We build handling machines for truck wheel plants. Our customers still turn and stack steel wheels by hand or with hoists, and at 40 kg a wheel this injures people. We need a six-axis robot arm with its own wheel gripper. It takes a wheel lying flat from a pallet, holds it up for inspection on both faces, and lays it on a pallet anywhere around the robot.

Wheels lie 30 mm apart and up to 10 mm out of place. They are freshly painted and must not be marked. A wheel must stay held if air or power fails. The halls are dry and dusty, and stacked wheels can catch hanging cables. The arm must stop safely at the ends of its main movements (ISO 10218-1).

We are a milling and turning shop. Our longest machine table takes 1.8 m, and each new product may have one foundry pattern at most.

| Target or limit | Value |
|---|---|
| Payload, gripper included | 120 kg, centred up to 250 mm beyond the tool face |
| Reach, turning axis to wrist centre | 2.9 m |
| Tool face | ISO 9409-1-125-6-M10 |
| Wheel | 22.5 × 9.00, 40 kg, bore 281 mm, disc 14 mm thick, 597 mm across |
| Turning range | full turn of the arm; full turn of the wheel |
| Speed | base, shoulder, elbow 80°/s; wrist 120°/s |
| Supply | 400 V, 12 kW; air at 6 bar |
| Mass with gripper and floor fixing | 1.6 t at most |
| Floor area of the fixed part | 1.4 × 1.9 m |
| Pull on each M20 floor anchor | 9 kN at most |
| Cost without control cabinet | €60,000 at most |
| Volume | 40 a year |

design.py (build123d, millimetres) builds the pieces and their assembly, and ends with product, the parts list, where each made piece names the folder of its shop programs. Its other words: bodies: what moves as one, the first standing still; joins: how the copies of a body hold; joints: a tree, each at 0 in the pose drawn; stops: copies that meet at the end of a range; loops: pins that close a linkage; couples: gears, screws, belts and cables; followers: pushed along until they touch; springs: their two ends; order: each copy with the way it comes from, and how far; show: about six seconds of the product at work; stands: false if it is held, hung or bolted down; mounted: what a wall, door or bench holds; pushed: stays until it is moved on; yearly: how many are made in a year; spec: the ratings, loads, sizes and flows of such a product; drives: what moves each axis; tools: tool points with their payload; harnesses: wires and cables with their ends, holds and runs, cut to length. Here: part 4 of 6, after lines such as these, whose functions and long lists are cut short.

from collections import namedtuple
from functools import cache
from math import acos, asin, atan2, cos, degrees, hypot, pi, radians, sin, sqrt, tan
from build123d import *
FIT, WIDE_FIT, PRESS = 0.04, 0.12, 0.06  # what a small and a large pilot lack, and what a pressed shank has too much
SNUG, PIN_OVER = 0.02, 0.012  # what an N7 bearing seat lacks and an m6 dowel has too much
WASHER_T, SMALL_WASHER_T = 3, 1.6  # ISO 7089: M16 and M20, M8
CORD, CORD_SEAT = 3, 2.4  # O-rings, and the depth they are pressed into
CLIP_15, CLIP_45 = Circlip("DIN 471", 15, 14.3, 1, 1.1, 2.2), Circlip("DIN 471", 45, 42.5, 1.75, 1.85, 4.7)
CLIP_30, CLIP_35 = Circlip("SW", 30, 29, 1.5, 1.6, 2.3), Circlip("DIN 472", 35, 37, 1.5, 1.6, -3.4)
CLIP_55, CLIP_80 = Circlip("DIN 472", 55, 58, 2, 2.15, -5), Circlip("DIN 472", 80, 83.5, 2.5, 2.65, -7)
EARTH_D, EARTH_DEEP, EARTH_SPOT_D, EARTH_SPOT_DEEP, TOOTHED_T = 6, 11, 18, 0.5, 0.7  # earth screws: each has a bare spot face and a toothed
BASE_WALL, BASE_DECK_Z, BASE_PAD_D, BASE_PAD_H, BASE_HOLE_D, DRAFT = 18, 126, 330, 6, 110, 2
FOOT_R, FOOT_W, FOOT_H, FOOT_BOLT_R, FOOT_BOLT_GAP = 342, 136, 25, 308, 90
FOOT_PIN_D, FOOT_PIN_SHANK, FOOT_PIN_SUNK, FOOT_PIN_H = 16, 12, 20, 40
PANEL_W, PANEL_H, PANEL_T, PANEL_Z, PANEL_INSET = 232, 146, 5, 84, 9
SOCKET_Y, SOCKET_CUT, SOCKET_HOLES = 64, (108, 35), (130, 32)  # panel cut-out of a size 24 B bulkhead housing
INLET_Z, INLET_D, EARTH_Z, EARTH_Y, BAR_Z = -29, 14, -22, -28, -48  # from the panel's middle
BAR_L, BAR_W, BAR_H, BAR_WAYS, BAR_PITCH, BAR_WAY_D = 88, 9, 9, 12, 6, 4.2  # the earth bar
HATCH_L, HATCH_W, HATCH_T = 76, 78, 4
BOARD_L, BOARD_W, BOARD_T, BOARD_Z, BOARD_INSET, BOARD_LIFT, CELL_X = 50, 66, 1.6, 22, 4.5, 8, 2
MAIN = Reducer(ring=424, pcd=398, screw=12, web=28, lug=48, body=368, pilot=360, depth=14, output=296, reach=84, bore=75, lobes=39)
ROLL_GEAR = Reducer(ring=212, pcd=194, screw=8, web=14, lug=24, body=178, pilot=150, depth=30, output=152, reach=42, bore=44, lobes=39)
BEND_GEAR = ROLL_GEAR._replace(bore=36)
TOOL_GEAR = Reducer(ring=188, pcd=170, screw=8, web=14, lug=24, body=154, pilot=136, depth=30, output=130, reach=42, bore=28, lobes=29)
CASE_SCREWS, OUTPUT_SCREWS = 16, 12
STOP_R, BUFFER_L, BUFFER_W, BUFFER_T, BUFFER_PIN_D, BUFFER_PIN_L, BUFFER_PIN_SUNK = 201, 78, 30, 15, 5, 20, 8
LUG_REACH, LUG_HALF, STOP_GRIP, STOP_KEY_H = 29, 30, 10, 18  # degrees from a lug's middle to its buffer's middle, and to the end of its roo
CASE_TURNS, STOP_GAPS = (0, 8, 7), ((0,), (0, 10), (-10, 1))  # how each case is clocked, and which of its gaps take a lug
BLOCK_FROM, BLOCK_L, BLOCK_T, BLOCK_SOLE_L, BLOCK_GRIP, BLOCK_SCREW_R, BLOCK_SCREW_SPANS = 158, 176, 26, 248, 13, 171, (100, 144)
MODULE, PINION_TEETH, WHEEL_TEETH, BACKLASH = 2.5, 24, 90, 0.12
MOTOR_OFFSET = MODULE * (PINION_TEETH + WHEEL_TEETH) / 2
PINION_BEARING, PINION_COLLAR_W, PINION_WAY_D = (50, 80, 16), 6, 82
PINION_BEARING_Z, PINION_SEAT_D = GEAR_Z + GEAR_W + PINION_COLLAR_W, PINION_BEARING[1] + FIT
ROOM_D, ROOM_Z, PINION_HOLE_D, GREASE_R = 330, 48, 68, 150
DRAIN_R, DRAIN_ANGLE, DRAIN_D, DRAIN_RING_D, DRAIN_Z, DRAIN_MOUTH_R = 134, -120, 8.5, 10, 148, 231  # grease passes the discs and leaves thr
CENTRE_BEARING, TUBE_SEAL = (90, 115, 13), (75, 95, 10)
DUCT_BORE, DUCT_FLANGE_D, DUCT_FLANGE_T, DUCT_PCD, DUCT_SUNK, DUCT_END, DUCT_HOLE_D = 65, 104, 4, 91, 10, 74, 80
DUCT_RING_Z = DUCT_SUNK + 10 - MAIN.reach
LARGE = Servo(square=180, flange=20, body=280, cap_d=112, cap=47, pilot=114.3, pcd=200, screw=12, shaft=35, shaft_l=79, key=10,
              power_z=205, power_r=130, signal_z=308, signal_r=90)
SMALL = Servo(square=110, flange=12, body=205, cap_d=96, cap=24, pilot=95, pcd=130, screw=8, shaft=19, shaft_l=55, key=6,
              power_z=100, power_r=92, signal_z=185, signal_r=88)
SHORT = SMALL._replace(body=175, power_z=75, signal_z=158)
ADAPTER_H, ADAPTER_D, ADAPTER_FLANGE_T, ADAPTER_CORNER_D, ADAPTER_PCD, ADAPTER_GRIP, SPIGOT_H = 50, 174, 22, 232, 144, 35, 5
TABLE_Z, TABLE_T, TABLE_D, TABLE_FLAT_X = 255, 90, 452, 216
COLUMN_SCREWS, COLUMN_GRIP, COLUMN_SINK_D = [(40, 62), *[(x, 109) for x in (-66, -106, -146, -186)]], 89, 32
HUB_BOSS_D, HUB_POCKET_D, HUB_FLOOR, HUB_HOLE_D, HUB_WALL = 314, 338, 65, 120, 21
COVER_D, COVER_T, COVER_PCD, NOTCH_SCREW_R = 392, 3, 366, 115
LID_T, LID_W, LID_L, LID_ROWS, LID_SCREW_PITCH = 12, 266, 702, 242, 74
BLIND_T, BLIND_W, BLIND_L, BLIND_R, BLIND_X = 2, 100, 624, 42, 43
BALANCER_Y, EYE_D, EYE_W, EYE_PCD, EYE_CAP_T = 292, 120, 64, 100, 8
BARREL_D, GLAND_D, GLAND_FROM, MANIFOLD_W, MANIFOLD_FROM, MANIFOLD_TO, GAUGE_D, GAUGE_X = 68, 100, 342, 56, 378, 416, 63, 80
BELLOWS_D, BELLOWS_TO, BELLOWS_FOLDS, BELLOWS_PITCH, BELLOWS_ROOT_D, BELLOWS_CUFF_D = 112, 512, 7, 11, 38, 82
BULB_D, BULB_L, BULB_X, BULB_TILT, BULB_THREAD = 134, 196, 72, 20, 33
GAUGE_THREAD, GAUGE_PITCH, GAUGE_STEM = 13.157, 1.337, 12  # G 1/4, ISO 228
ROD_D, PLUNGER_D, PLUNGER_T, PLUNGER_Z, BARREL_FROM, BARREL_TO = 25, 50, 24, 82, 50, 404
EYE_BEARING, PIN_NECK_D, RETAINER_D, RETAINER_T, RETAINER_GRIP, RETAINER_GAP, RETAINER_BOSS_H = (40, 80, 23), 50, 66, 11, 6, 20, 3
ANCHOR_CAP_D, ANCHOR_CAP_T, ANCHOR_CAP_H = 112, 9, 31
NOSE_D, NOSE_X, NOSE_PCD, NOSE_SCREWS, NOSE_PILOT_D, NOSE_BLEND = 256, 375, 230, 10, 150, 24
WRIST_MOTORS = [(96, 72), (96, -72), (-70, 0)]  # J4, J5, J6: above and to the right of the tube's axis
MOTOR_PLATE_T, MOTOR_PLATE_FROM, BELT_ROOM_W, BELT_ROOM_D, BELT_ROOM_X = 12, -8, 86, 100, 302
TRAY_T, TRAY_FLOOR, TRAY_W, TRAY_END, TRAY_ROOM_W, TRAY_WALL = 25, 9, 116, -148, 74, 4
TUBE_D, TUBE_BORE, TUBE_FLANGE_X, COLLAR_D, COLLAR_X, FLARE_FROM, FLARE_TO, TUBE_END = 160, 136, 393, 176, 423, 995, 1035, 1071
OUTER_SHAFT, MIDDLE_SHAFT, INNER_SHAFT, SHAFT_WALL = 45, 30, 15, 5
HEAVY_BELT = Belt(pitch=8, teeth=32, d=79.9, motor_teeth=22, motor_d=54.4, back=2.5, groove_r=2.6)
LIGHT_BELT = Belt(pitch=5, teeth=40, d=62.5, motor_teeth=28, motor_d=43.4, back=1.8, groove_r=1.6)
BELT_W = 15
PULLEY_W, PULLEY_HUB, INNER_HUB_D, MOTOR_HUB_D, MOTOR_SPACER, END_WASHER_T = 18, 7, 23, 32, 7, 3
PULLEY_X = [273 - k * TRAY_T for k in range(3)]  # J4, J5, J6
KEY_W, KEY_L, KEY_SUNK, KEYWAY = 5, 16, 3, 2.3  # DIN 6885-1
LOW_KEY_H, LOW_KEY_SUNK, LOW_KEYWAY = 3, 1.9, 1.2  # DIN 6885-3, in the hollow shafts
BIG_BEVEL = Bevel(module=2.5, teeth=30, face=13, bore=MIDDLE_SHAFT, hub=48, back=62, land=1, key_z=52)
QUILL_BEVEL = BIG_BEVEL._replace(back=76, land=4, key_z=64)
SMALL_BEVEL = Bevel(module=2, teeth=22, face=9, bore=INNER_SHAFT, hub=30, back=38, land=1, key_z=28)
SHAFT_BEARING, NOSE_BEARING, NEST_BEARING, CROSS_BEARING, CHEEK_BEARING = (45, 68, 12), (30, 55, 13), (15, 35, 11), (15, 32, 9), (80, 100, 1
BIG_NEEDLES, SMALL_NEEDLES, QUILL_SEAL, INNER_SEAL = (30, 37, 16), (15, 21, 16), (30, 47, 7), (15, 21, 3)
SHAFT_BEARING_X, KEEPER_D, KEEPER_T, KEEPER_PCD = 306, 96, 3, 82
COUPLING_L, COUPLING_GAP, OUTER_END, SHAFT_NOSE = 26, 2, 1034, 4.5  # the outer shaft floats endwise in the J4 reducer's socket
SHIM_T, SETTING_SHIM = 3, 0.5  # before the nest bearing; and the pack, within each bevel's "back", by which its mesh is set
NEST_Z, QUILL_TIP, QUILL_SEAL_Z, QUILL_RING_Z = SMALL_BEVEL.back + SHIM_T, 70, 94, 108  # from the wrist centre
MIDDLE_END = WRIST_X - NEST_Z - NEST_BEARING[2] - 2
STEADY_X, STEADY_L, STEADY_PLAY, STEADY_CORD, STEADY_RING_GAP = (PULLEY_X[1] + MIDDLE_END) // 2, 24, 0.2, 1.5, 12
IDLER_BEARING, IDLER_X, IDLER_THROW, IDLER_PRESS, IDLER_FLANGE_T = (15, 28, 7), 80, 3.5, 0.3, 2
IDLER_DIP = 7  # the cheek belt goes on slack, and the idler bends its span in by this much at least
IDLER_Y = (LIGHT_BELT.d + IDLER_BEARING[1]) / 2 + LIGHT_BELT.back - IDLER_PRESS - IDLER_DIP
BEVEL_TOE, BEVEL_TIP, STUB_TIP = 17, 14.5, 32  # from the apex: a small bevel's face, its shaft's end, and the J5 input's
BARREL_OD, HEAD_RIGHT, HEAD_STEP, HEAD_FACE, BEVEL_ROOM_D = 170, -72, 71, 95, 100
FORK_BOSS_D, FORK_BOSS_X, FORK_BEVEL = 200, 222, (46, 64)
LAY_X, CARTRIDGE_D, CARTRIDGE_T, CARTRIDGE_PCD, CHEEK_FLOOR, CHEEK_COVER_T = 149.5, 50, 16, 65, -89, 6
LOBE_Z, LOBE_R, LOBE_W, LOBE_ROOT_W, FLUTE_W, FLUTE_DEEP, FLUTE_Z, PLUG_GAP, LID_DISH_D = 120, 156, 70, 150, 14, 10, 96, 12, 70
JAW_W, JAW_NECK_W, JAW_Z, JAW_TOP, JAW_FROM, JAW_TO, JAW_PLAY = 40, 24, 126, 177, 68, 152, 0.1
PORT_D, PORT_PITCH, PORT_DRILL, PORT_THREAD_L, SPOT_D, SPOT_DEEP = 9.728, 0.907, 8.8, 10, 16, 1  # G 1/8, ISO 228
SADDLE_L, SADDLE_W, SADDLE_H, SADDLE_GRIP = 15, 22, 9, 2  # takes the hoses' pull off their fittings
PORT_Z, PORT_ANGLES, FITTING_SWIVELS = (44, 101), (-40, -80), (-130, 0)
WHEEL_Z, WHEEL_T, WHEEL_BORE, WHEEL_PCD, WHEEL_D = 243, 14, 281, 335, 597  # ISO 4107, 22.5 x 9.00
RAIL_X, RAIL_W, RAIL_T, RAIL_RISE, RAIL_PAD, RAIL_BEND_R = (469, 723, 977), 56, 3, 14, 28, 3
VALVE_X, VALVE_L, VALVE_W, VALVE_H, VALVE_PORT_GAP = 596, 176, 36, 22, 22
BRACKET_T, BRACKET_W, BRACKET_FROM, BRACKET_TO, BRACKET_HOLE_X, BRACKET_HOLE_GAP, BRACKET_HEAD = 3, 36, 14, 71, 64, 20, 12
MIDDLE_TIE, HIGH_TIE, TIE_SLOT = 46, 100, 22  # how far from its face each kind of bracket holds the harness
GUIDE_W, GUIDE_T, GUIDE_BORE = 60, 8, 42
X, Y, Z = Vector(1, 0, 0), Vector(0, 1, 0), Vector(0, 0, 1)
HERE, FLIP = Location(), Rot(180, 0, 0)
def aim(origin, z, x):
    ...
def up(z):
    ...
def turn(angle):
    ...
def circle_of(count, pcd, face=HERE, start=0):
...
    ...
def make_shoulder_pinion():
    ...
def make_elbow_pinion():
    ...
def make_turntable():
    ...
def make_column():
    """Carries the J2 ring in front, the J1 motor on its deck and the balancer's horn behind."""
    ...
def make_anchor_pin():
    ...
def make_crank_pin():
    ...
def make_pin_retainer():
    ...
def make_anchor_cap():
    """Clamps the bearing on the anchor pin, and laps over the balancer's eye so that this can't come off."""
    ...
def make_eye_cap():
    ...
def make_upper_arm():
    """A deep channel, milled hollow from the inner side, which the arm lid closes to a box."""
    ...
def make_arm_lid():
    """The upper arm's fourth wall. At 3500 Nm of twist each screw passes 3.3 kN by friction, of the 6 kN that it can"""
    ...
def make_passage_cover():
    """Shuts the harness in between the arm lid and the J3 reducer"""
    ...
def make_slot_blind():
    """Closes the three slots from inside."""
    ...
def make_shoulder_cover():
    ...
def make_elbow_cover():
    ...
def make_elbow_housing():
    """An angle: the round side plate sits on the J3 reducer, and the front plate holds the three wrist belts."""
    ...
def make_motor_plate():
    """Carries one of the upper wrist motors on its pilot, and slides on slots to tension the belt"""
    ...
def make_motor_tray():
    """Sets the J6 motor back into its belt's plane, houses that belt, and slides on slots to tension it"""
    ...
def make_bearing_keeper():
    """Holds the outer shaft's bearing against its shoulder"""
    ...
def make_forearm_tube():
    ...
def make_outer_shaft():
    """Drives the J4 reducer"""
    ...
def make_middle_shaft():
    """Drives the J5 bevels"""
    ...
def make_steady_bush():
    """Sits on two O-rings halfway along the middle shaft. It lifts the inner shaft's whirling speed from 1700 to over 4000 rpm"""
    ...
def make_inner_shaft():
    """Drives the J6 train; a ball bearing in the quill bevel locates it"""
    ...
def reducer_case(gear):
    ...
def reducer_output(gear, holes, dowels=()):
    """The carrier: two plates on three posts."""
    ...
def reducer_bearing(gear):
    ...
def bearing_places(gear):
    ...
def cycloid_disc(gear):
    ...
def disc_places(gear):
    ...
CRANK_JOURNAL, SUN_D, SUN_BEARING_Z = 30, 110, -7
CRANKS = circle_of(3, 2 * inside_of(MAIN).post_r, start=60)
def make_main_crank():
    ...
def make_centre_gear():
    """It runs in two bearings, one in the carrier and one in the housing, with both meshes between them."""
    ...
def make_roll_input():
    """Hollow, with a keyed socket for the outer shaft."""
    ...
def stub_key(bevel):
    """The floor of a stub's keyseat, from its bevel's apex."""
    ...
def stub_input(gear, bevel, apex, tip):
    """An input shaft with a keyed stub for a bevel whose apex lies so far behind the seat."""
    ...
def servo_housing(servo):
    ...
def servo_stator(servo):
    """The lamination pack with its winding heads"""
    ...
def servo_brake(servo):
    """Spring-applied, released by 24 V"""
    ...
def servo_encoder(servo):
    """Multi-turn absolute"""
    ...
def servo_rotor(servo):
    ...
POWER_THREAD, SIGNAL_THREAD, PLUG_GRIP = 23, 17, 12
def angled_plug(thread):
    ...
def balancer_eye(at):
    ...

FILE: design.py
def make_balancer_cylinder():
    with BuildPart() as cylinder:
        turned([(0, 42), (EYE_W - 4, 42), (EYE_W - 4, 62), (BARREL_D, 66), (BARREL_D, GLAND_FROM), (GLAND_D, GLAND_FROM, 8), (GLAND_D, MANIFOLD_TO),
                (0, MANIFOLD_TO)])
        balancer_eye(EYES[0])
        clip_grooves(CLIP_80, [EYE_CLIP])
        block(2 * BULB_X + 46, MANIFOLD_W, MANIFOLD_FROM, MANIFOLD_TO, radius=6)
        rod(40, -12, 12, BULBS)
        rod(BULB_THREAD, 12, 28, BULBS)
        rod(BELLOWS_CUFF_D - 6, MANIFOLD_TO, MANIFOLD_TO + 8)
        bleed_valve = aim((0, 0, 78), X, Z)
        turned([(0, 0), (14, 0), (14, 60), (20, 60), (20, 74, 1.5), (0, 74)], [bleed_valve])
        hexagon(19, 40, 52, [bleed_valve])
        rod(GAUGE_THREAD, -GAUGE_STEM - 3, 0, [GAUGE], CUT)
        rod(PLUNGER_D, BARREL_FROM, BARREL_TO, mode=CUT)
        rod(ROD_D, BARREL_TO, MANIFOLD_TO + 8, mode=CUT)
    return cylinder.part


def make_balancer_rod():
    eye = EYES[1].position.Z
    with BuildPart() as piston_rod:
        rod(PLUNGER_D - 0.1, PLUNGER_Z, PLUNGER_Z + PLUNGER_T)
        rod(ROD_D - 0.1, PLUNGER_Z, eye - EYE_D / 2)
        rod(2 * ROD_D, eye - EYE_D / 2 - 4, eye - EYE_D / 2 + 12)
        balancer_eye(EYES[1] * FLIP)
        rod(8, -16, 0, within(EYES[1], EYE_HOLES), CUT)
    return piston_rod.part


def make_accumulator():
    with BuildPart() as bulb:
        rod(BULB_D, 26, BULB_L - 16)
        fillet(bulb.edges().filter_by(GeomType.CIRCLE), BULB_D / 2 - 8)
        hexagon(46, 12, 26)
        rod(44, 26, 40)
        rod(BULB_D + 3, BULB_L / 2 + 10, BULB_L / 2 + 16)  # weld seam
        turned([(0, BULB_L - 24), (32, BULB_L - 24), (32, BULB_L, 3), (0, BULB_L)])  # gas valve
        hexagon(36, BULB_L - 24, BULB_L - 11)
        rod(BULB_THREAD, 12, 30, mode=CUT)
    return bulb.part


def make_pressure_gauge():
    with BuildPart() as gauge:
        rod(GAUGE_THREAD, -GAUGE_STEM, 0)
        turned([(0, 0), (17, 0), (17, 10), (GAUGE_D - 4, 10, 3), (GAUGE_D - 4, 30), (GAUGE_D, 30), (GAUGE_D, 38, 2), (GAUGE_D - 8, 38), (GAUGE_D - 8, 36), (0, 36)])
    return gauge.part


def make_bellows():
    """Its folds hold 480 of wall, and are drawn out to 330 at J2's forward stop."""
    outside = [(BELLOWS_CUFF_D, MANIFOLD_TO), (BELLOWS_CUFF_D, MANIFOLD_TO + 9)]
    inside = [(BELLOWS_CUFF_D - 6, MANIFOLD_TO), (BELLOWS_CUFF_D - 6, MANIFOLD_TO + 10.2)]
    for k in range(BELLOWS_FOLDS):
        crest = MANIFOLD_TO + 13 + k * BELLOWS_PITCH
        root = crest + BELLOWS_PITCH / 2
        outside += [(BELLOWS_D, crest - 1.7), (BELLOWS_D, crest + 1.7), (BELLOWS_ROOT_D, root - 0.5), (BELLOWS_ROOT_D, root + 0.5)]
        inside += [(BELLOWS_D - 3, crest - 0.5), (BELLOWS_D - 3, crest + 0.5), (BELLOWS_ROOT_D - 3, root - 1.7), (BELLOWS_ROOT_D - 3, root + 1.7)]
    with BuildPart() as bellows:
        turned([*outside, (BELLOWS_ROOT_D, BELLOWS_TO), (ROD_D, BELLOWS_TO), (ROD_D, inside[-1][1]), *reversed(inside)])
    return bellows.part

# ---------------------------------------------------------------- bought parts: gears, belts, bearings, seals
def bevel_gear(bevel):
    """A mitre gear with its apex at the origin and the first tooth on +x."""
    m, r, lean = bevel.module, bevel.module * bevel.teeth / 2, sqrt(0.5)
    toe, back = 1 - bevel.face * lean / r, bevel.back - SETTING_SHIM
    root_d, root_z = 2 * (r - 1.2 * m * lean), r + 1.2 * m * lean
    flank = [(-1.6, 1), (-1.2, 1), (-0.5, 0.88), (0, 0.74), (0.5, 0.55), (1, 0.31)]  # height and half thickness, in modules
    heel = [Vector(r + h * m * lean, hand * w * m, r - h * m * lean) for hand in (1, -1) for h, w in flank[::hand]]
    tooth = Solid.make_loft([Wire.make_polygon([p * size for p in heel]) for size in (0.995, toe + 0.005)], ruled=True)
    with BuildPart() as gear:
        turned([(0, root_z * toe), (root_d * toe, root_z * toe), (root_d, root_z), (root_d - 6, root_z + 3), (bevel.hub, root_z + 3),
                (bevel.hub, bevel.back - bevel.land), (bevel.bore + 5, bevel.back - bevel.land), (bevel.bore + 5, back), (0, back)])
        with PolarLocations(0, bevel.teeth):
            add(tooth)
        keyed_bore(bevel.bore, 0, bevel.back, deep=LOW_KEYWAY if bevel is QUILL_BEVEL else KEYWAY)
        if bevel is SMALL_BEVEL:
            rod(bevel.hub - 4, 0, BEVEL_TOE + SETTING_SHIM, mode=CUT)  # faced for a shim pack and a circlip
        else:
            rod(5, 0, bevel.hub / 2, [up(bevel.key_z) * RADIAL], CUT)
        if bevel is QUILL_BEVEL:
            rod(NEST_BEARING[1], 0, NEST_Z + NEST_BEARING[2], mode=CUT)
            clip_grooves(CLIP_35, [NEST_CLIP])
    return gear.part


RADIAL = aim((0, 0, 0), -X, Z)  # a hub's set screw stands opposite its key


def setting_shim(bevel):
    """A pack of thin rings, chosen at assembly for the pair's backlash and contact pattern"""
    return ring(bevel.bore + 0.1, bevel.bore + 5, SETTING_SHIM)


def pulley_teeth(kind, d, count, half):
    with BuildSketch() as teeth:
        Circle(d / 2)
        with PolarLocations(d / 2 - kind.pitch / 10, count):
            Circle(kind.groove_r, mode=CUT)
    extrude(teeth.sketch, amount=half, both=True)


def shaft_pulley(kind, bore, hub):
    """Flanged; z = 0 is the middle of the belt."""
    half, land = PULLEY_W / 2, bore + 5
    with BuildPart() as pulley:
        pulley_teeth(kind, kind.d, kind.teeth, half - 1)
        rod(kind.d + 6, half - 1, half, [HERE, FLIP])
        if bore == INNER_SHAFT:  # the hub covers the deep keyway, and is chamfered to bear on an inner ring alone
            turned([(0, half), (INNER_HUB_D, half), (INNER_HUB_D, half + hub, (INNER_HUB_D - land) / 2), (0, half + hub)])
        elif hub:
            rod(land, half, half + hub)
        keyed_bore(bore, -half, half + hub, deep=KEYWAY if bore == INNER_SHAFT else LOW_KEYWAY)
    return pulley.part


def motor_pulley(kind):
    """It sits wholly on the motor's shaft. With its hub inward or outward it serves two belt planes."""
    half = PULLEY_W / 2
    with BuildPart() as pulley:
        pulley_teeth(kind, kind.motor_d, kind.motor_teeth, half)
        turned([(0, half), (kind.motor_d - kind.pitch, half), (MOTOR_HUB_D, half + 6), (MOTOR_HUB_D, half + TRAY_T, 1), (0, half + TRAY_T)])
        keyed_bore(SMALL.shaft, -half, half + TRAY_T, SMALL.key, 2.8)
    return pulley.part


def make_pulley_spacer():
    with BuildPart() as spacer:
        rod(MOTOR_HUB_D - 2, 0, MOTOR_SPACER)
        keyed_bore(SMALL.shaft + 0.1, 0, MOTOR_SPACER, SMALL.key + 0.2, 2.8)
    return spacer.part


def belt(kind, centres, far_d):
    """From a shaft's pulley at the origin to another on +x."""
    leaves = degrees(acos((kind.d - far_d) / (2 * centres)))
    with BuildPart() as loop:
        with BuildSketch():
            for over, mode in ((kind.back, Mode.ADD), (0.05, CUT)):
                with BuildLine():
                    near = CenterArc((0, 0), kind.d / 2 + over, leaves, 360 - 2 * leaves)
                    far = CenterArc((centres, 0), far_d / 2 + over, -leaves, 2 * leaves)
                    Line(near @ 1, far @ 0)
                    Line(far @ 1, near @ 0)
                make_face(mode=mode)
        extrude(amount=BELT_W / 2, both=True)
    return loop.part


def make_cheek_belt():
    """Round two like pulleys, with one span bent in by the idler."""
    idler, apart = (IDLER_X, IDLER_Y), IDLER_Y + IDLER_DIP
    leaves, meets = (degrees(atan2(IDLER_Y, x) + hand * acos(apart / hypot(x, IDLER_Y))) for x, hand in ((IDLER_X, 1), (IDLER_X - LAY_X, -1)))
    with BuildPart() as loop:
        with BuildSketch():
            for over, mode in ((LIGHT_BELT.back, Mode.ADD), (0.05, CUT)):
                r = LIGHT_BELT.d / 2 + over
                with BuildLine():
                    near = CenterArc((0, 0), r, leaves, 270 - leaves)
                    far = CenterArc((LAY_X, 0), r, -90, meets + 90)
                    dip = CenterArc(idler, apart - r, leaves + 180, meets - leaves)
                    Line(near @ 1, far @ 0)
                    Line(far @ 1, dip @ 1)
                    Line(dip @ 0, near @ 0)
                make_face(mode=mode)
        extrude(amount=BELT_W / 2, both=True)
    return loop.part


@cache
def ring(bore, outside, width):
    with BuildPart() as part:
        turned([(bore, 0), (outside, 0), (outside, width), (bore, width)])
    return part.part


def raceway(bore, outside, width, play=0):
    """Where a bearing's rings part."""
    land, crest = (bore + share * (outside - bore) + play for share in (0.32, 0.7))
    return [(land, 0), (land, 0.25 * width - play / 2), (crest, 0.35 * width - play / 2), (crest, 0.65 * width + play / 2), (land, 0.75 * width + play / 2),
            (land, width)]


def inner_ring(bore, outside, width):
    """Its bore is at the low limit of ISO 492."""
    with BuildPart() as inner:
        turned([(bore - 0.01, width), (bore - 0.01, 0), *raceway(bore, outside, width)])
    return inner.part


def outer_ring(bore, outside, width):
    with BuildPart() as outer:
        turned([(outside, width), (outside, 0), *raceway(bore, outside, width, 0.1)])
    return outer.part


def needle_bearing(bore, outside, width):
    return ring(bore + FIT, outside, width)


def lip_seal(bore, outside, width):
    with BuildPart() as seal:
        turned([(outside, 0), (outside, width), (bore + 2, width), (bore - FIT, 2), (bore + 1, 1), (bore + 4, 1), (bore + 5, width - 2),
                (outside - 3, width - 2), (outside - 3, 0)])
    return seal.part


def slim_seal(bore, outside, width):
    with BuildPart() as seal:
        turned([(outside, 0), (outside, width), (bore + 2, width), (bore - FIT, 1), (bore + 0.6, 0.6), (bore + 3, 1.8), (outside - 2.4, 0)])
    return seal.part


def o_ring(bore, cord=CORD):
    with BuildPart() as seal:
        Torus((bore + cord) / 2, cord / 2)
    return seal.part


# ---------------------------------------------------------------- bought parts: fasteners
CAP_HEADS = {3: (5.5, 2.5), 4: (7, 3), 5: (8.5, 4), 6: (10, 5), 8: (13, 6), 10: (16, 8), 12: (18, 10), 16: (24, 14), 20: (30, 17)}  # across, key


def key_socket(across, top, depth):
    with BuildSketch(Plane.XY.offset(top)) as socket:
        RegularPolygon(across / 2, 6, major_radius=False)
    extrude(socket.sketch, amount=-depth, mode=CUT)


@cache
def cap_screw(d, length):
    """ISO 4762."""
    head, key = CAP_HEADS[d]
    with BuildPart() as screw:
        turned([(0, -length), (d, -length, 0.5), (d, 0), (head, 0), (head, d, d / 10), (0, d)])
        key_socket(key, d, 0.55 * d)
    return screw.part


@cache
def button_screw(d, length):
    """ISO 7380."""
    head, key = {5: (9.5, 3), 6: (10.5, 4)}[d]
    with BuildPart() as screw:
        turned([(0, -length), (d, -length, 0.5), (d, 0), (head, 0), (head, 0.4), (0.8 * head, 0.35 * d), (key + 1.5, 0.55 * d), (0, 0.55 * d)])
        key_socket(key, 0.55 * d, 0.35 * d)
    return screw.part


@cache
def set_screw(d, length):
    """ISO 4026."""
    with BuildPart() as screw:
        turned([(0, -length), (d, -length, 0.7), (d, 0, 0.4), (0, 0)])
        key_socket(d / 2, 0, 0.4 * d)
    return screw.part


@cache
def dowel(d, length):
    """ISO 2338 m6."""
    with BuildPart() as pin:
        turned([(0, 0), (d + PIN_OVER, 0, d / 16), (d + PIN_OVER, length, d / 16), (0, length)])
    return pin.part


def foot_pin(relieved):
    """Its shank is pressed into the floor plate up to the head, which is a slide fit in the foot. The second pin is relieved to a diamond."""
    d, shank = FOOT_PIN_D, FOOT_PIN_SHANK + 2 * PIN_OVER
    with BuildPart() as pin:
        turned([(0, -FOOT_PIN_SUNK), (shank, -FOOT_PIN_SUNK, 1), (shank, 0), (d - FIT, 0), (d - FIT, FOOT_PIN_H - 8), (d - 4, FOOT_PIN_H), (0, FOOT_PIN_H)])
        if relieved:
            block(d / 2, d, 0, FOOT_PIN_H, [at * turn(lean) * Pos(0.62 * d, 0) for at in circle_of(2, 0) for lean in (-30, 30)], CUT)
    return pin.part


@cache
def circlip(clip):
    """An open ring; the DIN ones have two ears."""
    back = clip.groove + 2 * clip.depth
    ears = grid_of(1, 0, 2, 2 * abs(clip.depth), Pos(-back / 2, 0))
    with BuildPart() as part:
        turned([(clip.groove, 0), (back, 0), (back, clip.thickness), (clip.groove, clip.thickness)])
        if clip.kind != "SW":
            rod(1.2 * abs(clip.depth), 0, clip.thickness, ears)
            rod(0.6 * abs(clip.depth), 0, clip.thickness, ears, CUT)
        block(clip.d, abs(clip.depth), 0, clip.thickness, [Pos(-clip.d / 2, 0)], CUT)
    return part.part


def parallel_key(height):
    with BuildPart() as key:
        with BuildSketch():
            SlotOverall(KEY_L, KEY_W)
        extrude(amount=height)
    return key.part


def make_board_pillar():
    with BuildPart() as pillar:
        with BuildSketch():
            RegularPolygon(2.75, 6, major_radius=False)
        extrude(amount=-BOARD_LIFT)
        rod(3, -BOARD_LIFT - HATCH_T, -BOARD_LIFT)
        rod(3, -6, 0, mode=CUT)
    return pillar.part


# ---------------------------------------------------------------- bought parts: connectors and pneumatics
SOCKET_H, SOCKET_FLANGE_T, SOCKET_TAIL, HOOD_L, HOOD_W, HOOD_H = 29, 6, 16, 120, 43, 72


def make_base_socket():
    """A size 24 B bulkhead housing with its insert and two locking levers."""
    with BuildPart() as socket:
        block(SOCKET_HOLES[0] + 12, 45, 0, SOCKET_FLANGE_T, radius=4)
        block(HOOD_L, HOOD_W, SOCKET_FLANGE_T, SOCKET_H, radius=6)
        block(SOCKET_CUT[0] - 4, SOCKET_CUT[1] - 1, -SOCKET_TAIL, SOCKET_H + 10, radius=3)
        block(14, 3, SOCKET_H - 16, SOCKET_H + 16, grid_of(2, 80, 2, HOOD_W + 3))
        cleared(grid_of(2, SOCKET_HOLES[0], 2, SOCKET_HOLES[1]), 4, SOCKET_FLANGE_T)
    return socket.part


SCREEN_CLAMP, SCREEN_BORE, SCREEN_FRAME_T = up(-SOCKET_TAIL - 40) * FLIP, 17, 1.5


def make_screen_clamp():
    """A bow on the signal insert's earthed frame, whose clamp closes round the bared screens"""
    far, span = SCREEN_CLAMP.position.Z, SOCKET_CUT[0] - 12
    with BuildPart() as clamp:
        block(span, SCREEN_BORE + 9, far, -SOCKET_TAIL)
        block(span - 2 * SCREEN_FRAME_T, SOCKET_CUT[1], far + SCREEN_FRAME_T, -SOCKET_TAIL, mode=CUT)
        rod(SCREEN_BORE + 2 * SCREEN_FRAME_T, -5, 5, [SCREEN_CLAMP])
        rod(SCREEN_BORE, -5, 5, [SCREEN_CLAMP], CUT)
    return clamp.part


def make_earth_bar():
    with BuildPart() as bar:
        block(BAR_W, BAR_L, 0, BAR_H)
        rod(BAR_WAY_D, 1.5, BAR_H, grid_of(1, 0, BAR_WAYS, BAR_PITCH), CUT)
        cleared(BAR_HOLES, 4, BAR_H)
    return bar.part


def make_cable_hood():
    """The plug of a cable from the cabinet."""
    with BuildPart() as hood:
        block(HOOD_L, HOOD_W, 0, HOOD_H, radius=6)
        chamfer(hood.faces().sort_by(Axis.Z)[-1].edges(), 5)
        block(SOCKET_CUT[0] - 4, SOCKET_CUT[1] - 1, 0, HOOD_H - 10, mode=CUT, radius=3)
    return hood.part


def make_hood_gland():
    with BuildPart() as gland:
        with BuildSketch():
            RegularPolygon(16, 6, major_radius=False)
        extrude(amount=20)
        turned([(0, 20), (31, 20), (31, 34, 5), (0, 34)])
    return gland.part


def make_air_inlet():
    """A push-in bulkhead union; z = 0 is the panel's inner face."""
    with BuildPart() as union:
        rod(INLET_D, -16, 20)
        with BuildSketch():
            RegularPolygon(9, 6, major_radius=False)
        extrude(amount=-5)
        rod(5, -16, 20, mode=CUT)
    return union.part


def make_inlet_nut():
    with BuildPart() as nut:
        with BuildSketch():
            RegularPolygon(9, 6, major_radius=False)
            Circle(INLET_D / 2, mode=CUT)
        extrude(amount=5)
    return nut.part


VALVE_OUTLETS = [aim((s * VALVE_PORT_GAP / 2, VALVE_W / 2 + 20, VALVE_H / 2), Y, X) for s in (-1, 1)]
VALVE_INLET, VALVE_SOCKET = [aim((s * VALVE_PORT_GAP / 2, -VALVE_W / 2 - 20, VALVE_H / 2), -Y, X) for s in (1, -1)]
VALVE_INPUT = aim((42, VALVE_W / 2 + 6, VALVE_H / 2), Y, X)


def make_valve():
    """Lies flat, with a coil at each end, its fittings, and a socket for the jaw sensor."""
    with BuildPart() as valve:
        block(60, VALVE_W, 0, VALVE_H, radius=2)
        block(VALVE_L - 16, 18, 3, VALVE_H - 3)
        block(20, VALVE_W - 4, 1, VALVE_H + 3, grid_of(2, 84, 1, 0), radius=2)
        block(28, VALVE_W - 6, 1, VALVE_H + 3, grid_of(2, 136, 1, 0), radius=3)
        rod(14, -VALVE_L / 2, VALVE_L / 2, [up(VALVE_H / 2) * ALONG])
        rod(15, -20, 0, [*VALVE_OUTLETS, VALVE_INLET, VALVE_SOCKET])
        rod(10, -10, 0, [VALVE_INPUT])
        cleared(VALVE_HOLES, 4, VALVE_H)
    return valve.part


FITTING_EXIT = aim((22, 0, 17), X, Z)


def make_air_fitting():
    """A banjo elbow, whose union nut clamps the hose."""
    with BuildPart() as fitting:
        rod(PORT_D, -7, 0)
        rod(14, 0, 1.5)  # sealing ring
        with BuildSketch(Plane.XY.offset(1.5), Plane(FITTING_EXIT * up(-8))):
            RegularPolygon(6.5, 6, major_radius=False)
        extrude(amount=8)
        turned([(0, 7), (12, 7), (12, 26, 2), (0, 26)])
        rod(11, -22, 0, [FITTING_EXIT])
        rod(5, -7, 20, mode=CUT)
        rod(4.5, -22, 0, [FITTING_EXIT], CUT)
    return fitting.part


def make_tie_saddle():
    with BuildPart() as saddle:
        block(SADDLE_L, SADDLE_W, 0, SADDLE_H, radius=2)
        block(8, SADDLE_W, SADDLE_H - 4, SADDLE_H - 2, mode=CUT)
        cleared([HERE], 5, SADDLE_GRIP, SADDLE_H)
    return saddle.part


SENSOR_L = 45
SENSOR_END = up(LOBE_Z - JAW_Z + 0.3 + SENSOR_L)


def make_jaw_sensor():
    """With its lock nut; z = 0 is the underside of the lobe."""
    end = SENSOR_END.position.Z
    with BuildPart() as sensor:
        rod(8, end - SENSOR_L, end)
        with BuildSketch():
            RegularPolygon(6.5, 6, major_radius=False)
        extrude(amount=4)
    return sensor.part


def make_wheel():
    """A steel disc wheel, 22.5 x 9.00; z = 0 is the outer face of its disc."""
    rim = [(WHEEL_D, 44), (WHEEL_D, 51), (572, 60), (552, 96), (536, 102), (512, 126), (512, 168), (540, 188), (540, 238), (552, 246), (552, 255), (572, 291),
           (WHEEL_D, 300), (WHEEL_D, 307)]
    with BuildPart() as wheel:
        turned([*rim, (WHEEL_D - 14, 307), *[(d - 14, z + (3 if z > 150 else -3)) for d, z in reversed(rim[2:-2])], (WHEEL_D - 14, 44)])
        turned([(WHEEL_BORE, 0), (396, 0), (420, 8), (484, 76), (502, 120), (502, 150), (486, 150), (486, 122), (466, 82), (406, 20), (388, WHEEL_T),
                (WHEEL_BORE, WHEEL_T)])
        rod(26, 0, WHEEL_T, circle_of(10, WHEEL_PCD), CUT)
        with BuildSketch(*[Plane(at * Rot(0, -48, 0)) for at in circle_of(10, 444, up(46), 18)]):  # hand holes
            Ellipse(23, 36)
        extrude(amount=18, both=True, mode=CUT)
        rod(10, -8, 8, [aim((259, 0, 112), (2, 0, 1), Y)], CUT)  # valve hole
    return wheel.part


# ---------------------------------------------------------------- where the small parts sit
def each(frames, places):
    return [frame * place for frame in frames for place in places]


def at_all(places, piece):
    return [place * piece for place in places]


ROLL_SEAT, BEND_SEAT, TOOL_SEAT = TUBE * J4_SEAT, WRIST * J5_SEAT, FORK * J6_SEAT
ROLL_HUB, BEND_HUB, TOOL_HUB = ROLL_SEAT, FORK * J5_SEAT, TOOL * J6_HUB
BRACKETS = [BASE * BASE_BRACKET, *within(TABLE, COLUMN_BRACKETS), *within(ARM, ARM_BRACKETS), *within(ELBOW, ELBOW_BRACKETS)]
TIES = [HIGH_TIE, HIGH_TIE, HIGH_TIE, MIDDLE_TIE, MIDDLE_TIE, HIGH_TIE, MIDDLE_TIE]
MIDDLE_BRACKETS, HIGH_BRACKETS = ([at for at, z in zip(BRACKETS, TIES) if z == kind] for kind in (MIDDLE_TIE, HIGH_TIE))
EARTHS = {"panel": BASE * PANEL * PANEL_EARTH, "base": BASE * BASE_EARTH, "column": TABLE * COLUMN_EARTH, "arm": ARM * ARM_EARTH, "elbow": ELBOW * ELBOW_EARTH,
          "foot": BASE * FOOT_EARTH, "plate": BASE * PLATE_EARTH}
WRIST_SERVOS = [("Wrist", 0), ("Wrist", 1), ("Tool", 0)]  # J4, J5, J6
SERVOS = list(zip(MAIN_MOTORS + SMALL_MOTORS, (LARGE, LARGE, LARGE, SMALL, SMALL, SHORT)))
POWER_PLUGS = [at * motor_sockets(servo)[0] * turn(angle) for (at, servo), angle in zip(SERVOS, (180, -90, 90, 90, 72, 40))]
SIGNAL_PLUGS = [at * motor_sockets(servo)[1] * turn(angle) for (at, servo), angle in zip(SERVOS, (205, -90, 90, 90, 75, 40))]
LUGS = [[case * turn(360 / CASE_SCREWS * gap) for gap in gaps] for case, gaps in zip(CASES, STOP_GAPS)]
BUFFERS = [*within(LUGS[0][0], LUG_FACES), *within(ARM * STOP_BLOCKS[0], SHOULDER_FACES), *within(ARM * STOP_BLOCKS[1], ELBOW_FACES)]
DRAIN_PLUGS = [BASE * BASE_DRAIN * up(-4), *within(ARM, ARM_DRAINS)]
LUG_SCREWS = [each(lugs, lifted([case_holes(MAIN)[k] for k in (0, -1)], MAIN.lug + STOP_GRIP)) for lugs in LUGS]
PLAIN_SCREWS = [[case * at * up(MAIN.lug) for k, at in enumerate(case_holes(MAIN)) if all((k + gap + 1) % CASE_SCREWS > 1 for gap in gaps)]
                for case, gaps in zip(CASES, STOP_GAPS)]
GREASE_PLUGS = [*[seat * up(wall) * at for seat, wall in zip(SEATS, [TABLE_T, *WALLS[1:]]) for at in GREASE_HOLES], *within(WRIST, WRIST_GREASE),
                *within(FORK, FORK_GREASE)]
GAUGE_PLUGS = within(TUBE, [PLATE_GAUGE, MOTOR_PLATES[1] * PLATE_GAUGE * up(-MOTOR_PLATE_T) * FLIP, TRAY_GAUGE])
SLIDE_WASHERS = within(TUBE, lifted(MOTOR_PLATE_HOLES, MOTOR_PLATE_T) + lifted(TRAY_HOLES, TRAY_T))
PULLEY_SEAT = -SPIGOT_H - 1 - MOTOR_SPACER
PULLEY_TIP = PULLEY_SEAT - PULLEY_W - TRAY_T
MOTOR_PULLEYS = [SMALL_MOTORS[0] * up(PULLEY_TIP + PULLEY_W / 2), *facing(lifted(SMALL_MOTORS[1:], PULLEY_SEAT - PULLEY_W / 2))]
LOW_KEYS, KEYS = within(TUBE, OUTER_KEYS + MIDDLE_KEYS), within(TUBE, INNER_KEYS) + each(CARTRIDGES, CROSS_KEYS)
KEYS += [BIG_BEVELS[1] * stub_key(BIG_BEVEL), SMALL_BEVELS[3] * stub_key(SMALL_BEVEL)]
BIG_SHIMS = [at * up(bevel.back - SETTING_SHIM) for at, bevel in zip(BIG_BEVELS, (QUILL_BEVEL, BIG_BEVEL))]
TOE_SHIMS, BACK_SHIMS = lifted(SMALL_BEVELS, BEVEL_TOE), lifted(SMALL_BEVELS, SMALL_BEVEL.back - SETTING_SHIM)
SMALL_CLIPS = [*within(TUBE, INNER_CLIPS), *each(CARTRIDGES, CROSS_CLIPS), SMALL_BEVELS[3] * TOE_CLIP]
SET_SCREWS = [at * up(bevel.key_z) * RADIAL * up(bevel.bore / 2 + 6) for at, bevel in zip(BIG_BEVELS, (QUILL_BEVEL, BIG_BEVEL))]
BELTS = [TUBE * up(z + PULLEY_W / 2) * turn(degrees(atan2(y, x))) for z, (x, y) in zip(PULLEY_X, WRIST_MOTORS)]
PINION_BEARINGS = each(SEATS, [Pos(MOTOR_OFFSET, 0, PINION_BEARING_Z)])
STEADY_RINGS = [TUBE * up(STEADY_X + s * STEADY_RING_GAP / 2) for s in (-1, 1)]
IDLER_RINGS = [FORK * IDLER * up(k * IDLER_BEARING[2]) for k in (2, 1)]
BELT_CENTRES = [hypot(*at) for at in WRIST_MOTORS]
RAIL_TOPS = each([TUBE * RAIL], lifted(RAIL_HOLES, RAIL_RISE + RAIL_T))
GRIP_FITTINGS = [TOOL * port * turn(swivel) for port, swivel in zip(PORTS, FITTING_SWIVELS)]

if __name__ == "__main__":
    assembly = Compound(children=[
        BASE * make_floor_plate(),  # Floor plate-1
        BASE * make_base(),  # Base-1
        *at_all(within(BASE * up(FOOT_H), FOOT_BOLTS), ring(21, 37, WASHER_T)),  # Foot washer
        *at_all(within(BASE * up(FOOT_H + WASHER_T), FOOT_BOLTS), cap_screw(20, 50)),  # Foot bolt
        BASE * FOOT_PINS[0] * foot_pin(False),  # Foot pin-1
        BASE * FOOT_PINS[1] * foot_pin(True),  # Diamond pin-1
        *at_all(within(BASE * up(40.5), FOOT_JACKS), set_screw(16, 40)),  # Jack screw
        BASE * SLIDER * make_stop_slider(),  # Stop slider-1
        BASE * PANEL * make_connector_panel(),  # Connector panel-1
        *at_all(within(BASE * PANEL * up(PANEL_T), PANEL_HOLES), button_screw(6, 14)),  # Panel screw
        *at_all(within(BASE * PANEL, SOCKETS), make_base_socket()),  # Base socket
        *at_all(within(BASE * PANEL * up(SOCKET_FLANGE_T), SOCKET_SCREWS), cap_screw(4, 10)),  # Socket screw
        *at_all(within(BASE * PANEL * up(SOCKET_H), SOCKETS), make_cable_hood()),  # Cable hood
        *at_all(within(BASE * PANEL * up(SOCKET_H + HOOD_H), SOCKETS), make_hood_gland()),  # Hood gland
        BASE * PANEL * Pos(INLET_Z, 0) * make_air_inlet(),  # Air inlet-1
        BASE * PANEL * Pos(INLET_Z, 0, PANEL_T) * make_inlet_nut(),  # Inlet nut-1
        BASE * PANEL * SOCKETS[1] * make_screen_clamp(),  # Screen clamp-1
        BASE * PANEL * EARTH_BAR * make_earth_bar(),  # Earth bar-1
        *at_all(within(BASE * PANEL * EARTH_BAR * up(BAR_H), BAR_HOLES), cap_screw(4, 14)),  # Bar screw
        *at_all(EARTHS.values(), ring(6.4, 11, TOOTHED_T)),  # Toothed washer
        EARTHS["panel"] * up(TOOTHED_T) * cap_screw(EARTH_D, 8),  # Earth screw-1
        *at_all(lifted(EARTHS.values(), TOOTHED_T)[1:], cap_screw(EARTH_D, 10)),  # Frame earth screw
        BASE * PANEL * HATCH * make_battery_hatch(),  # Battery hatch-1
        *at_all(within(BASE * PANEL * HATCH * up(HATCH_T), HATCH_HOLES), cap_screw(4, 8)),  # Hatch screw
        *at_all(within(BASE * PANEL * BOARD, BOARD_HOLES), make_board_pillar()),  # Board pillar
        BASE * PANEL * BOARD * make_battery_board(),  # Battery board-1
        *at_all(within(BASE * PANEL * BOARD * up(BOARD_T), BOARD_HOLES), cap_screw(3, 6)),  # Board screw
        BASE * CABLE_GUIDE * make_cable_guide(),  # Cable guide-1
        *at_all(lifted(bracket_holes([BASE * CABLE_GUIDE]), GUIDE_T), cap_screw(5, 16)),  # Guide screw
        *at_all(MIDDLE_BRACKETS, make_cable_bracket()),  # Cable bracket
        *at_all(HIGH_BRACKETS, make_high_bracket()),  # High bracket
        *at_all(lifted(bracket_holes(BRACKETS), BRACKET_T), cap_screw(5, 12)),  # Bracket screw

        *at_all(CASES, reducer_case(MAIN)),  # Main reducer case
        *at_all(HUBS, reducer_output(MAIN, OUTPUT_HOLES)),  # Main reducer output
        *at_all(each(SEATS, bearing_places(MAIN)), reducer_bearing(MAIN)),  # Main reducer bearing
        *at_all(each(HUBS, disc_places(MAIN)), cycloid_disc(MAIN)),  # Main cycloid disc
        *at_all(each(HUBS, CRANKS), make_main_crank()),  # Main reducer crank
        *at_all(each(SEATS, [turn(180 / WHEEL_TEETH)]), make_centre_gear()),  # Centre gear
        *at_all(lifted(HUBS, SUN_BEARING_Z), ring(*CENTRE_BEARING)),  # Sun bearing
        *at_all(sum(PLAIN_SCREWS, []), cap_screw(12, 70)),  # Main case screw
        *at_all(sum(LUGS, []), make_stop_lug()),  # Stop lug
        *at_all(sum(LUG_SCREWS, []), cap_screw(12, 80)),  # Lug screw
        *at_all(BUFFERS, make_stop_buffer()),  # Stop buffer
        *at_all(lifted(BUFFERS, -BUFFER_PIN_SUNK), ring(BUFFER_PIN_D - 2, BUFFER_PIN_D + PRESS, BUFFER_PIN_L)),  # Buffer pin
        ARM * STOP_BLOCKS[0] * make_shoulder_stop(),  # Shoulder stop-1
        ARM * STOP_BLOCKS[1] * make_elbow_stop(),  # Elbow stop-1
        *at_all(each(within(ARM, STOP_BLOCKS), lifted(BLOCK_HOLES, BLOCK_GRIP)), cap_screw(12, 35)),  # Stop screw

        *at_all(each(HUBS, [DRAIN * up(CORD_SEAT / 2)]), o_ring(DRAIN_RING_D)),  # Drain O-ring
        *at_all(DRAIN_PLUGS, set_screw(10, 10)),  # Drain plug
        *at_all(lifted(SEATS, -CORD_SEAT / 2), o_ring(MAIN.pilot + 5)),  # Main case O-ring
        *at_all(each(HUBS, lifted(OUTPUT_DOWEL, -15)), dowel(12, 30)),  # Output dowel
        *at_all(each(HUBS[:1], lifted(OUTPUT_HOLES, TABLE_Z - MAIN.reach - BASE_DECK_Z)), cap_screw(16, 70)),  # Base screw
        *at_all(each(HUBS[1:], lifted(OUTPUT_HOLES, HUB_FLOOR)), ring(17, 30, WASHER_T)),  # Hub washer
        *at_all(each(HUBS[1:], lifted(OUTPUT_HOLES, HUB_FLOOR + WASHER_T)), cap_screw(16, 90)),  # Hub screw
        *at_all(HUBS, make_cable_duct()),  # Cable duct
        *at_all(lifted(HUBS, DUCT_RING_Z), o_ring(MAIN.bore - CORD - CORD_SEAT)),  # Duct O-ring
        *at_all(each(HUBS, lifted(DUCT_HOLES, DUCT_FLANGE_T)), cap_screw(5, 12)),  # Duct screw
        *at_all(lifted(SEATS, ROOM_Z + CENTRE_BEARING[2] + 1), lip_seal(*TUBE_SEAL)),  # Duct seal
        *at_all(lifted(SEATS, ROOM_Z), inner_ring(*CENTRE_BEARING)),  # Centre bearing inner
        *at_all(lifted(SEATS, ROOM_Z), outer_ring(*CENTRE_BEARING)),  # Centre bearing outer
        *at_all(GREASE_PLUGS, set_screw(10, 10)),  # Grease plug
        *at_all(ADAPTERS, make_motor_adapter()),  # Motor adapter
        *at_all(each(ADAPTERS, lifted(ADAPTER_HOLES, ADAPTER_GRIP)), cap_screw(10, 50)),  # Adapter screw
        *at_all(lifted(ADAPTERS + MAIN_MOTORS, -CORD_SEAT / 2), o_ring(115)),  # Motor O-ring
        *at_all(MAIN_MOTORS, servo_housing(LARGE)),  # Main motor housing
        *at_all(MAIN_MOTORS, servo_stator(LARGE)),  # Main motor stator
        *at_all(MAIN_MOTORS, servo_rotor(LARGE)),  # Main motor rotor
        *at_all(MAIN_MOTORS, servo_brake(LARGE)),  # Main motor brake
        *at_all(MAIN_MOTORS, servo_encoder(LARGE)),  # Main motor encoder
        *at_all(each(MAIN_MOTORS, lifted(motor_holes(LARGE), LARGE.flange)), cap_screw(12, 40)),  # Main motor screw
        MAIN_MOTORS[0] * make_swing_pinion(),  # Swing pinion-1
        MAIN_MOTORS[1] * make_shoulder_pinion(),  # Shoulder pinion-1
        MAIN_MOTORS[2] * make_elbow_pinion(),  # Elbow pinion-1
        MAIN_MOTORS[0] * up(pinion_tip(WALLS[0]) + 13) * FLIP * cap_screw(12, 160),  # Swing pinion screw-1
        MAIN_MOTORS[1] * up(pinion_tip(WALLS[1]) + 13) * FLIP * cap_screw(12, 70),  # Shoulder pinion screw-1
        MAIN_MOTORS[2] * up(pinion_tip(WALLS[2]) + 13) * FLIP * cap_screw(12, 35),  # Elbow pinion screw-1
        *at_all(PINION_BEARINGS, inner_ring(*PINION_BEARING)),  # Pinion bearing inner
        *at_all(PINION_BEARINGS, outer_ring(*PINION_BEARING)),  # Pinion bearing outer
        *at_all(POWER_PLUGS, angled_plug(POWER_THREAD)),  # Power plug
        *at_all(SIGNAL_PLUGS, angled_plug(SIGNAL_THREAD)),  # Encoder plug

        TABLE * make_turntable(),  # Turntable-1
        TABLE * make_column(),  # Column-1
        SEATS[0] * Pos(MOTOR_OFFSET, 0, TABLE_T - CORD_SEAT / 2) * o_ring(PINION_WAY_D),  # Column O-ring-1
        *at_all(within(TABLE, lifted(COLUMN_HOLES, COLUMN_GRIP)), ring(17, 30, WASHER_T)),  # Column washer
        *at_all(within(TABLE, lifted(COLUMN_HOLES, COLUMN_GRIP + WASHER_T)), cap_screw(16, 120)),  # Column screw
        *at_all(within(TABLE, lifted(COLUMN_DOWELS, -15)), dowel(12, 30)),  # Column dowel
        PINS[0] * make_anchor_pin(),  # Anchor pin-1
        TABLE * DRAW_BOLT * cap_screw(16, 180),  # Draw bolt-1
        PINS[1] * make_crank_pin(),  # Crank pin-1
        *at_all(lifted(PINS, -EYE_BEARING[2] / 2), inner_ring(*EYE_BEARING)),  # Eye bearing inner
        *at_all(lifted(PINS, -EYE_BEARING[2] / 2), outer_ring(*EYE_BEARING)),  # Eye bearing outer
        RETAINERS[0] * make_anchor_cap(),  # Anchor cap-1
        *at_all(within(RETAINERS[0], lifted(RETAINER_HOLES, ANCHOR_CAP_H)), cap_screw(8, 45)),  # Anchor cap screw
        *at_all(RETAINERS[1:], make_pin_retainer()),  # Pin retainer
        *at_all(each(RETAINERS[1:], lifted(RETAINER_HOLES, RETAINER_GRIP)), cap_screw(8, 20)),  # Retainer screw
        BALANCER * EYE_CLIP * circlip(CLIP_80),  # Eye circlip-1
        BALANCER * make_balancer_cylinder(),  # Balancer cylinder-1
        BALANCER * make_balancer_rod(),  # Balancer rod-1
        BALANCER * make_bellows(),  # Bellows-1
        BALANCER * up(MANIFOLD_TO + 1) * ring(BELLOWS_CUFF_D - 1, BELLOWS_CUFF_D + 0.6, 7),  # Gland clip-1
        BALANCER * up(BELLOWS_TO - 8) * ring(BELLOWS_ROOT_D - 1.4, BELLOWS_ROOT_D + 0.6, 7),  # Rod clip-1
        BALANCER * GAUGE * make_pressure_gauge(),  # Pressure gauge-1
        *at_all(within(BALANCER, BULBS), make_accumulator()),  # Accumulator
        BALANCER * EYES[1] * make_eye_cap(),  # Eye cap-1
        *at_all(within(BALANCER * EYES[1] * up(EYE_CAP_T), EYE_HOLES), cap_screw(8, 20)),  # Eye cap screw

        ARM * make_upper_arm(),  # Upper arm-1
        ARM * LID * make_arm_lid(),  # Arm lid-1
        *at_all(within(ARM * LID * up(LID_T), LID_HOLES), cap_screw(10, 35)),  # Lid screw
        *at_all(within(ARM * LID * up(LID_T - 30), LID_DOWELS), dowel(10, 30)),  # Lid dowel
        ARM * PATCH * make_passage_cover(),  # Passage cover-1
        *at_all(within(ARM * PATCH * up(BLIND_T), PATCH_HOLES), button_screw(5, 10)),  # Passage screw
        ARM * BLIND * make_slot_blind(),  # Slot blind-1
        *at_all(within(ARM * BLIND * up(BLIND_T), BLIND_HOLES), button_screw(5, 10)),  # Blind screw
        ARM * COVERS[0] * make_shoulder_cover(),  # Shoulder cover-1
        ARM * COVERS[1] * make_elbow_cover(),  # Elbow cover-1
        *at_all(within(ARM, lifted(COVER_HOLES, COVER_T)), button_screw(5, 12)),  # Cover screw

        ELBOW * make_elbow_housing(),  # Elbow housing-1
        TUBE * make_forearm_tube(),  # Forearm tube-1
        *at_all(within(TUBE * up(TUBE_FLANGE_X - NOSE_X), NOSE_HOLES), cap_screw(12, 40)),  # Tube screw
        *at_all(lifted([TUBE * NOSE_DOWEL[0], WRIST * ALONG * WRIST_DOWEL[0], *within(FORK * SIDE, SIDE_DOWELS)], -10), dowel(8, 20)),  # Wrist dowel
        *at_all(within(TUBE, MOTOR_PLATES), make_motor_plate()),  # Motor plate
        TUBE * make_motor_tray(),  # Motor tray-1
        *at_all(SLIDE_WASHERS, ring(8.4, 16, SMALL_WASHER_T)),  # Slide washer
        *at_all(lifted(SLIDE_WASHERS[:len(MOTOR_PLATE_HOLES)], SMALL_WASHER_T), cap_screw(8, 30)),  # Motor plate screw
        *at_all(lifted(SLIDE_WASHERS[len(MOTOR_PLATE_HOLES):], SMALL_WASHER_T), cap_screw(8, 45)),  # Tray screw
        *at_all(GAUGE_PLUGS, set_screw(10, 10)),  # Gauge plug
        *at_all(SMALL_MOTORS[:2], servo_housing(SMALL)),  # Wrist motor housing
        *at_all(SMALL_MOTORS[:2], servo_stator(SMALL)),  # Wrist motor stator
        *at_all(SMALL_MOTORS[:2], servo_rotor(SMALL)),  # Wrist motor rotor
        *at_all(SMALL_MOTORS[:2], servo_brake(SMALL)),  # Wrist motor brake
        *at_all(SMALL_MOTORS[:2], servo_encoder(SMALL)),  # Wrist motor encoder
        SMALL_MOTORS[2] * servo_housing(SHORT),  # Tool motor housing-1
        SMALL_MOTORS[2] * servo_stator(SHORT),  # Tool motor stator-1
        SMALL_MOTORS[2] * servo_rotor(SHORT),  # Tool motor rotor-1
        SMALL_MOTORS[2] * servo_brake(SHORT),  # Tool motor brake-1
        SMALL_MOTORS[2] * servo_encoder(SHORT),  # Tool motor encoder-1
        *at_all(each(SMALL_MOTORS, lifted(motor_holes(SMALL), SMALL.flange)), cap_screw(8, 22)),  # Wrist motor screw
        *at_all(lifted(SMALL_MOTORS, PULLEY_SEAT), make_pulley_spacer()),  # Pulley spacer
        *at_all(MOTOR_PULLEYS[:2], motor_pulley(HEAVY_BELT)),  # Motor pulley
        MOTOR_PULLEYS[2] * motor_pulley(LIGHT_BELT),  # Tool motor pulley-1
        *at_all(facing(lifted(SMALL_MOTORS, PULLEY_TIP)), ring(6.4, 28, END_WASHER_T)),  # End washer
        *at_all(facing(lifted(SMALL_MOTORS, PULLEY_TIP - END_WASHER_T)), cap_screw(6, 16)),  # Pulley screw
        *at_all(BELTS[:2], belt(HEAVY_BELT, BELT_CENTRES[0], HEAVY_BELT.motor_d)),  # Long belt
        BELTS[2] * belt(LIGHT_BELT, BELT_CENTRES[2], LIGHT_BELT.motor_d),  # Short belt-1
        SHAFT_PULLEYS[0] * shaft_pulley(HEAVY_BELT, OUTER_SHAFT, SHAFT_BEARING_X - PULLEY_X[0] - PULLEY_W),  # Outer pulley-1
        SHAFT_PULLEYS[1] * shaft_pulley(HEAVY_BELT, MIDDLE_SHAFT, 0),  # Middle pulley-1
        *at_all([SHAFT_PULLEYS[2], *CHEEK_PULLEYS], shaft_pulley(LIGHT_BELT, INNER_SHAFT, PULLEY_HUB)),  # Inner pulley
        TUBE * make_outer_shaft(),  # Outer shaft-1
        TUBE * make_middle_shaft(),  # Middle shaft-1
        TUBE * make_inner_shaft(),  # Inner shaft-1
        TUBE * up(STEADY_X) * make_steady_bush(),  # Steady bush-1
        *at_all(STEADY_RINGS, o_ring(MIDDLE_SHAFT - 2 * SHAFT_WALL - 1.8 * STEADY_CORD, STEADY_CORD)),  # Steady O-ring
        TUBE * up(SHAFT_BEARING_X) * inner_ring(*SHAFT_BEARING),  # Shaft bearing inner-1
        TUBE * up(SHAFT_BEARING_X) * outer_ring(*SHAFT_BEARING),  # Shaft bearing outer-1
        TUBE * OUTER_CLIPS[1] * make_bearing_keeper(),  # Bearing keeper-1
        *at_all(within(TUBE * OUTER_CLIPS[1] * up(KEEPER_T), KEEPER_HOLES), cap_screw(5, 12)),  # Keeper screw
        TUBE * up(PULLEY_X[0] - SHAFT_NOSE) * needle_bearing(*BIG_NEEDLES),  # Big needle bearing-1
        TUBE * up(PULLEY_X[1] - SHAFT_NOSE) * needle_bearing(*SMALL_NEEDLES),  # Small needle bearing-1
        TUBE * up(MIDDLE_END) * FLIP * slim_seal(*INNER_SEAL),  # Inner seal-1
        *at_all(LOW_KEYS, parallel_key(LOW_KEY_H)),  # Low key
        *at_all(KEYS, parallel_key(KEY_W)),  # Key
        *at_all(within(TUBE, OUTER_CLIPS), circlip(CLIP_45)),  # Outer circlip
        *at_all(within(TUBE, MIDDLE_CLIPS), circlip(CLIP_30)),  # Middle circlip
        *at_all(SMALL_CLIPS, circlip(CLIP_15)),  # Small circlip
        *at_all(SET_SCREWS, set_screw(5, 6)),  # Set screw

        ROLL_SEAT * reducer_case(ROLL_GEAR),  # Roll reducer case-1
        ROLL_HUB * reducer_output(ROLL_GEAR, ROLL_HOLES, CLOCK_DOWEL),  # Roll reducer output-1
        ROLL_SEAT * make_roll_input(),  # Roll reducer input-1
        *at_all(within(ROLL_SEAT, bearing_places(ROLL_GEAR)), reducer_bearing(ROLL_GEAR)),  # Roll reducer bearing
        *at_all(within(ROLL_HUB, disc_places(ROLL_GEAR)), cycloid_disc(ROLL_GEAR)),  # Roll cycloid disc
        BEND_SEAT * reducer_case(BEND_GEAR),  # Bend reducer case-1
        BEND_HUB * reducer_output(BEND_GEAR, BEND_HOLES),  # Bend reducer output-1
        BEND_SEAT * stub_input(BEND_GEAR, BIG_BEVEL, HEAD_FACE, STUB_TIP),  # Bend reducer input-1
        *at_all(within(BEND_SEAT, bearing_places(BEND_GEAR)), reducer_bearing(BEND_GEAR)),  # Bend reducer bearing
        *at_all(within(BEND_HUB, disc_places(BEND_GEAR)), cycloid_disc(BEND_GEAR)),  # Bend cycloid disc
        TOOL_SEAT * reducer_case(TOOL_GEAR),  # Tool reducer case-1
        TOOL_HUB * reducer_output(TOOL_GEAR, TOOL_HOLES, CLOCK_DOWEL),  # Tool reducer output-1
        TOOL_SEAT * stub_input(TOOL_GEAR, SMALL_BEVEL, FORK_BOSS_X - LAY_X, BEVEL_TIP),  # Tool reducer input-1
        *at_all(within(TOOL_SEAT, bearing_places(TOOL_GEAR)), reducer_bearing(TOOL_GEAR)),  # Tool reducer bearing
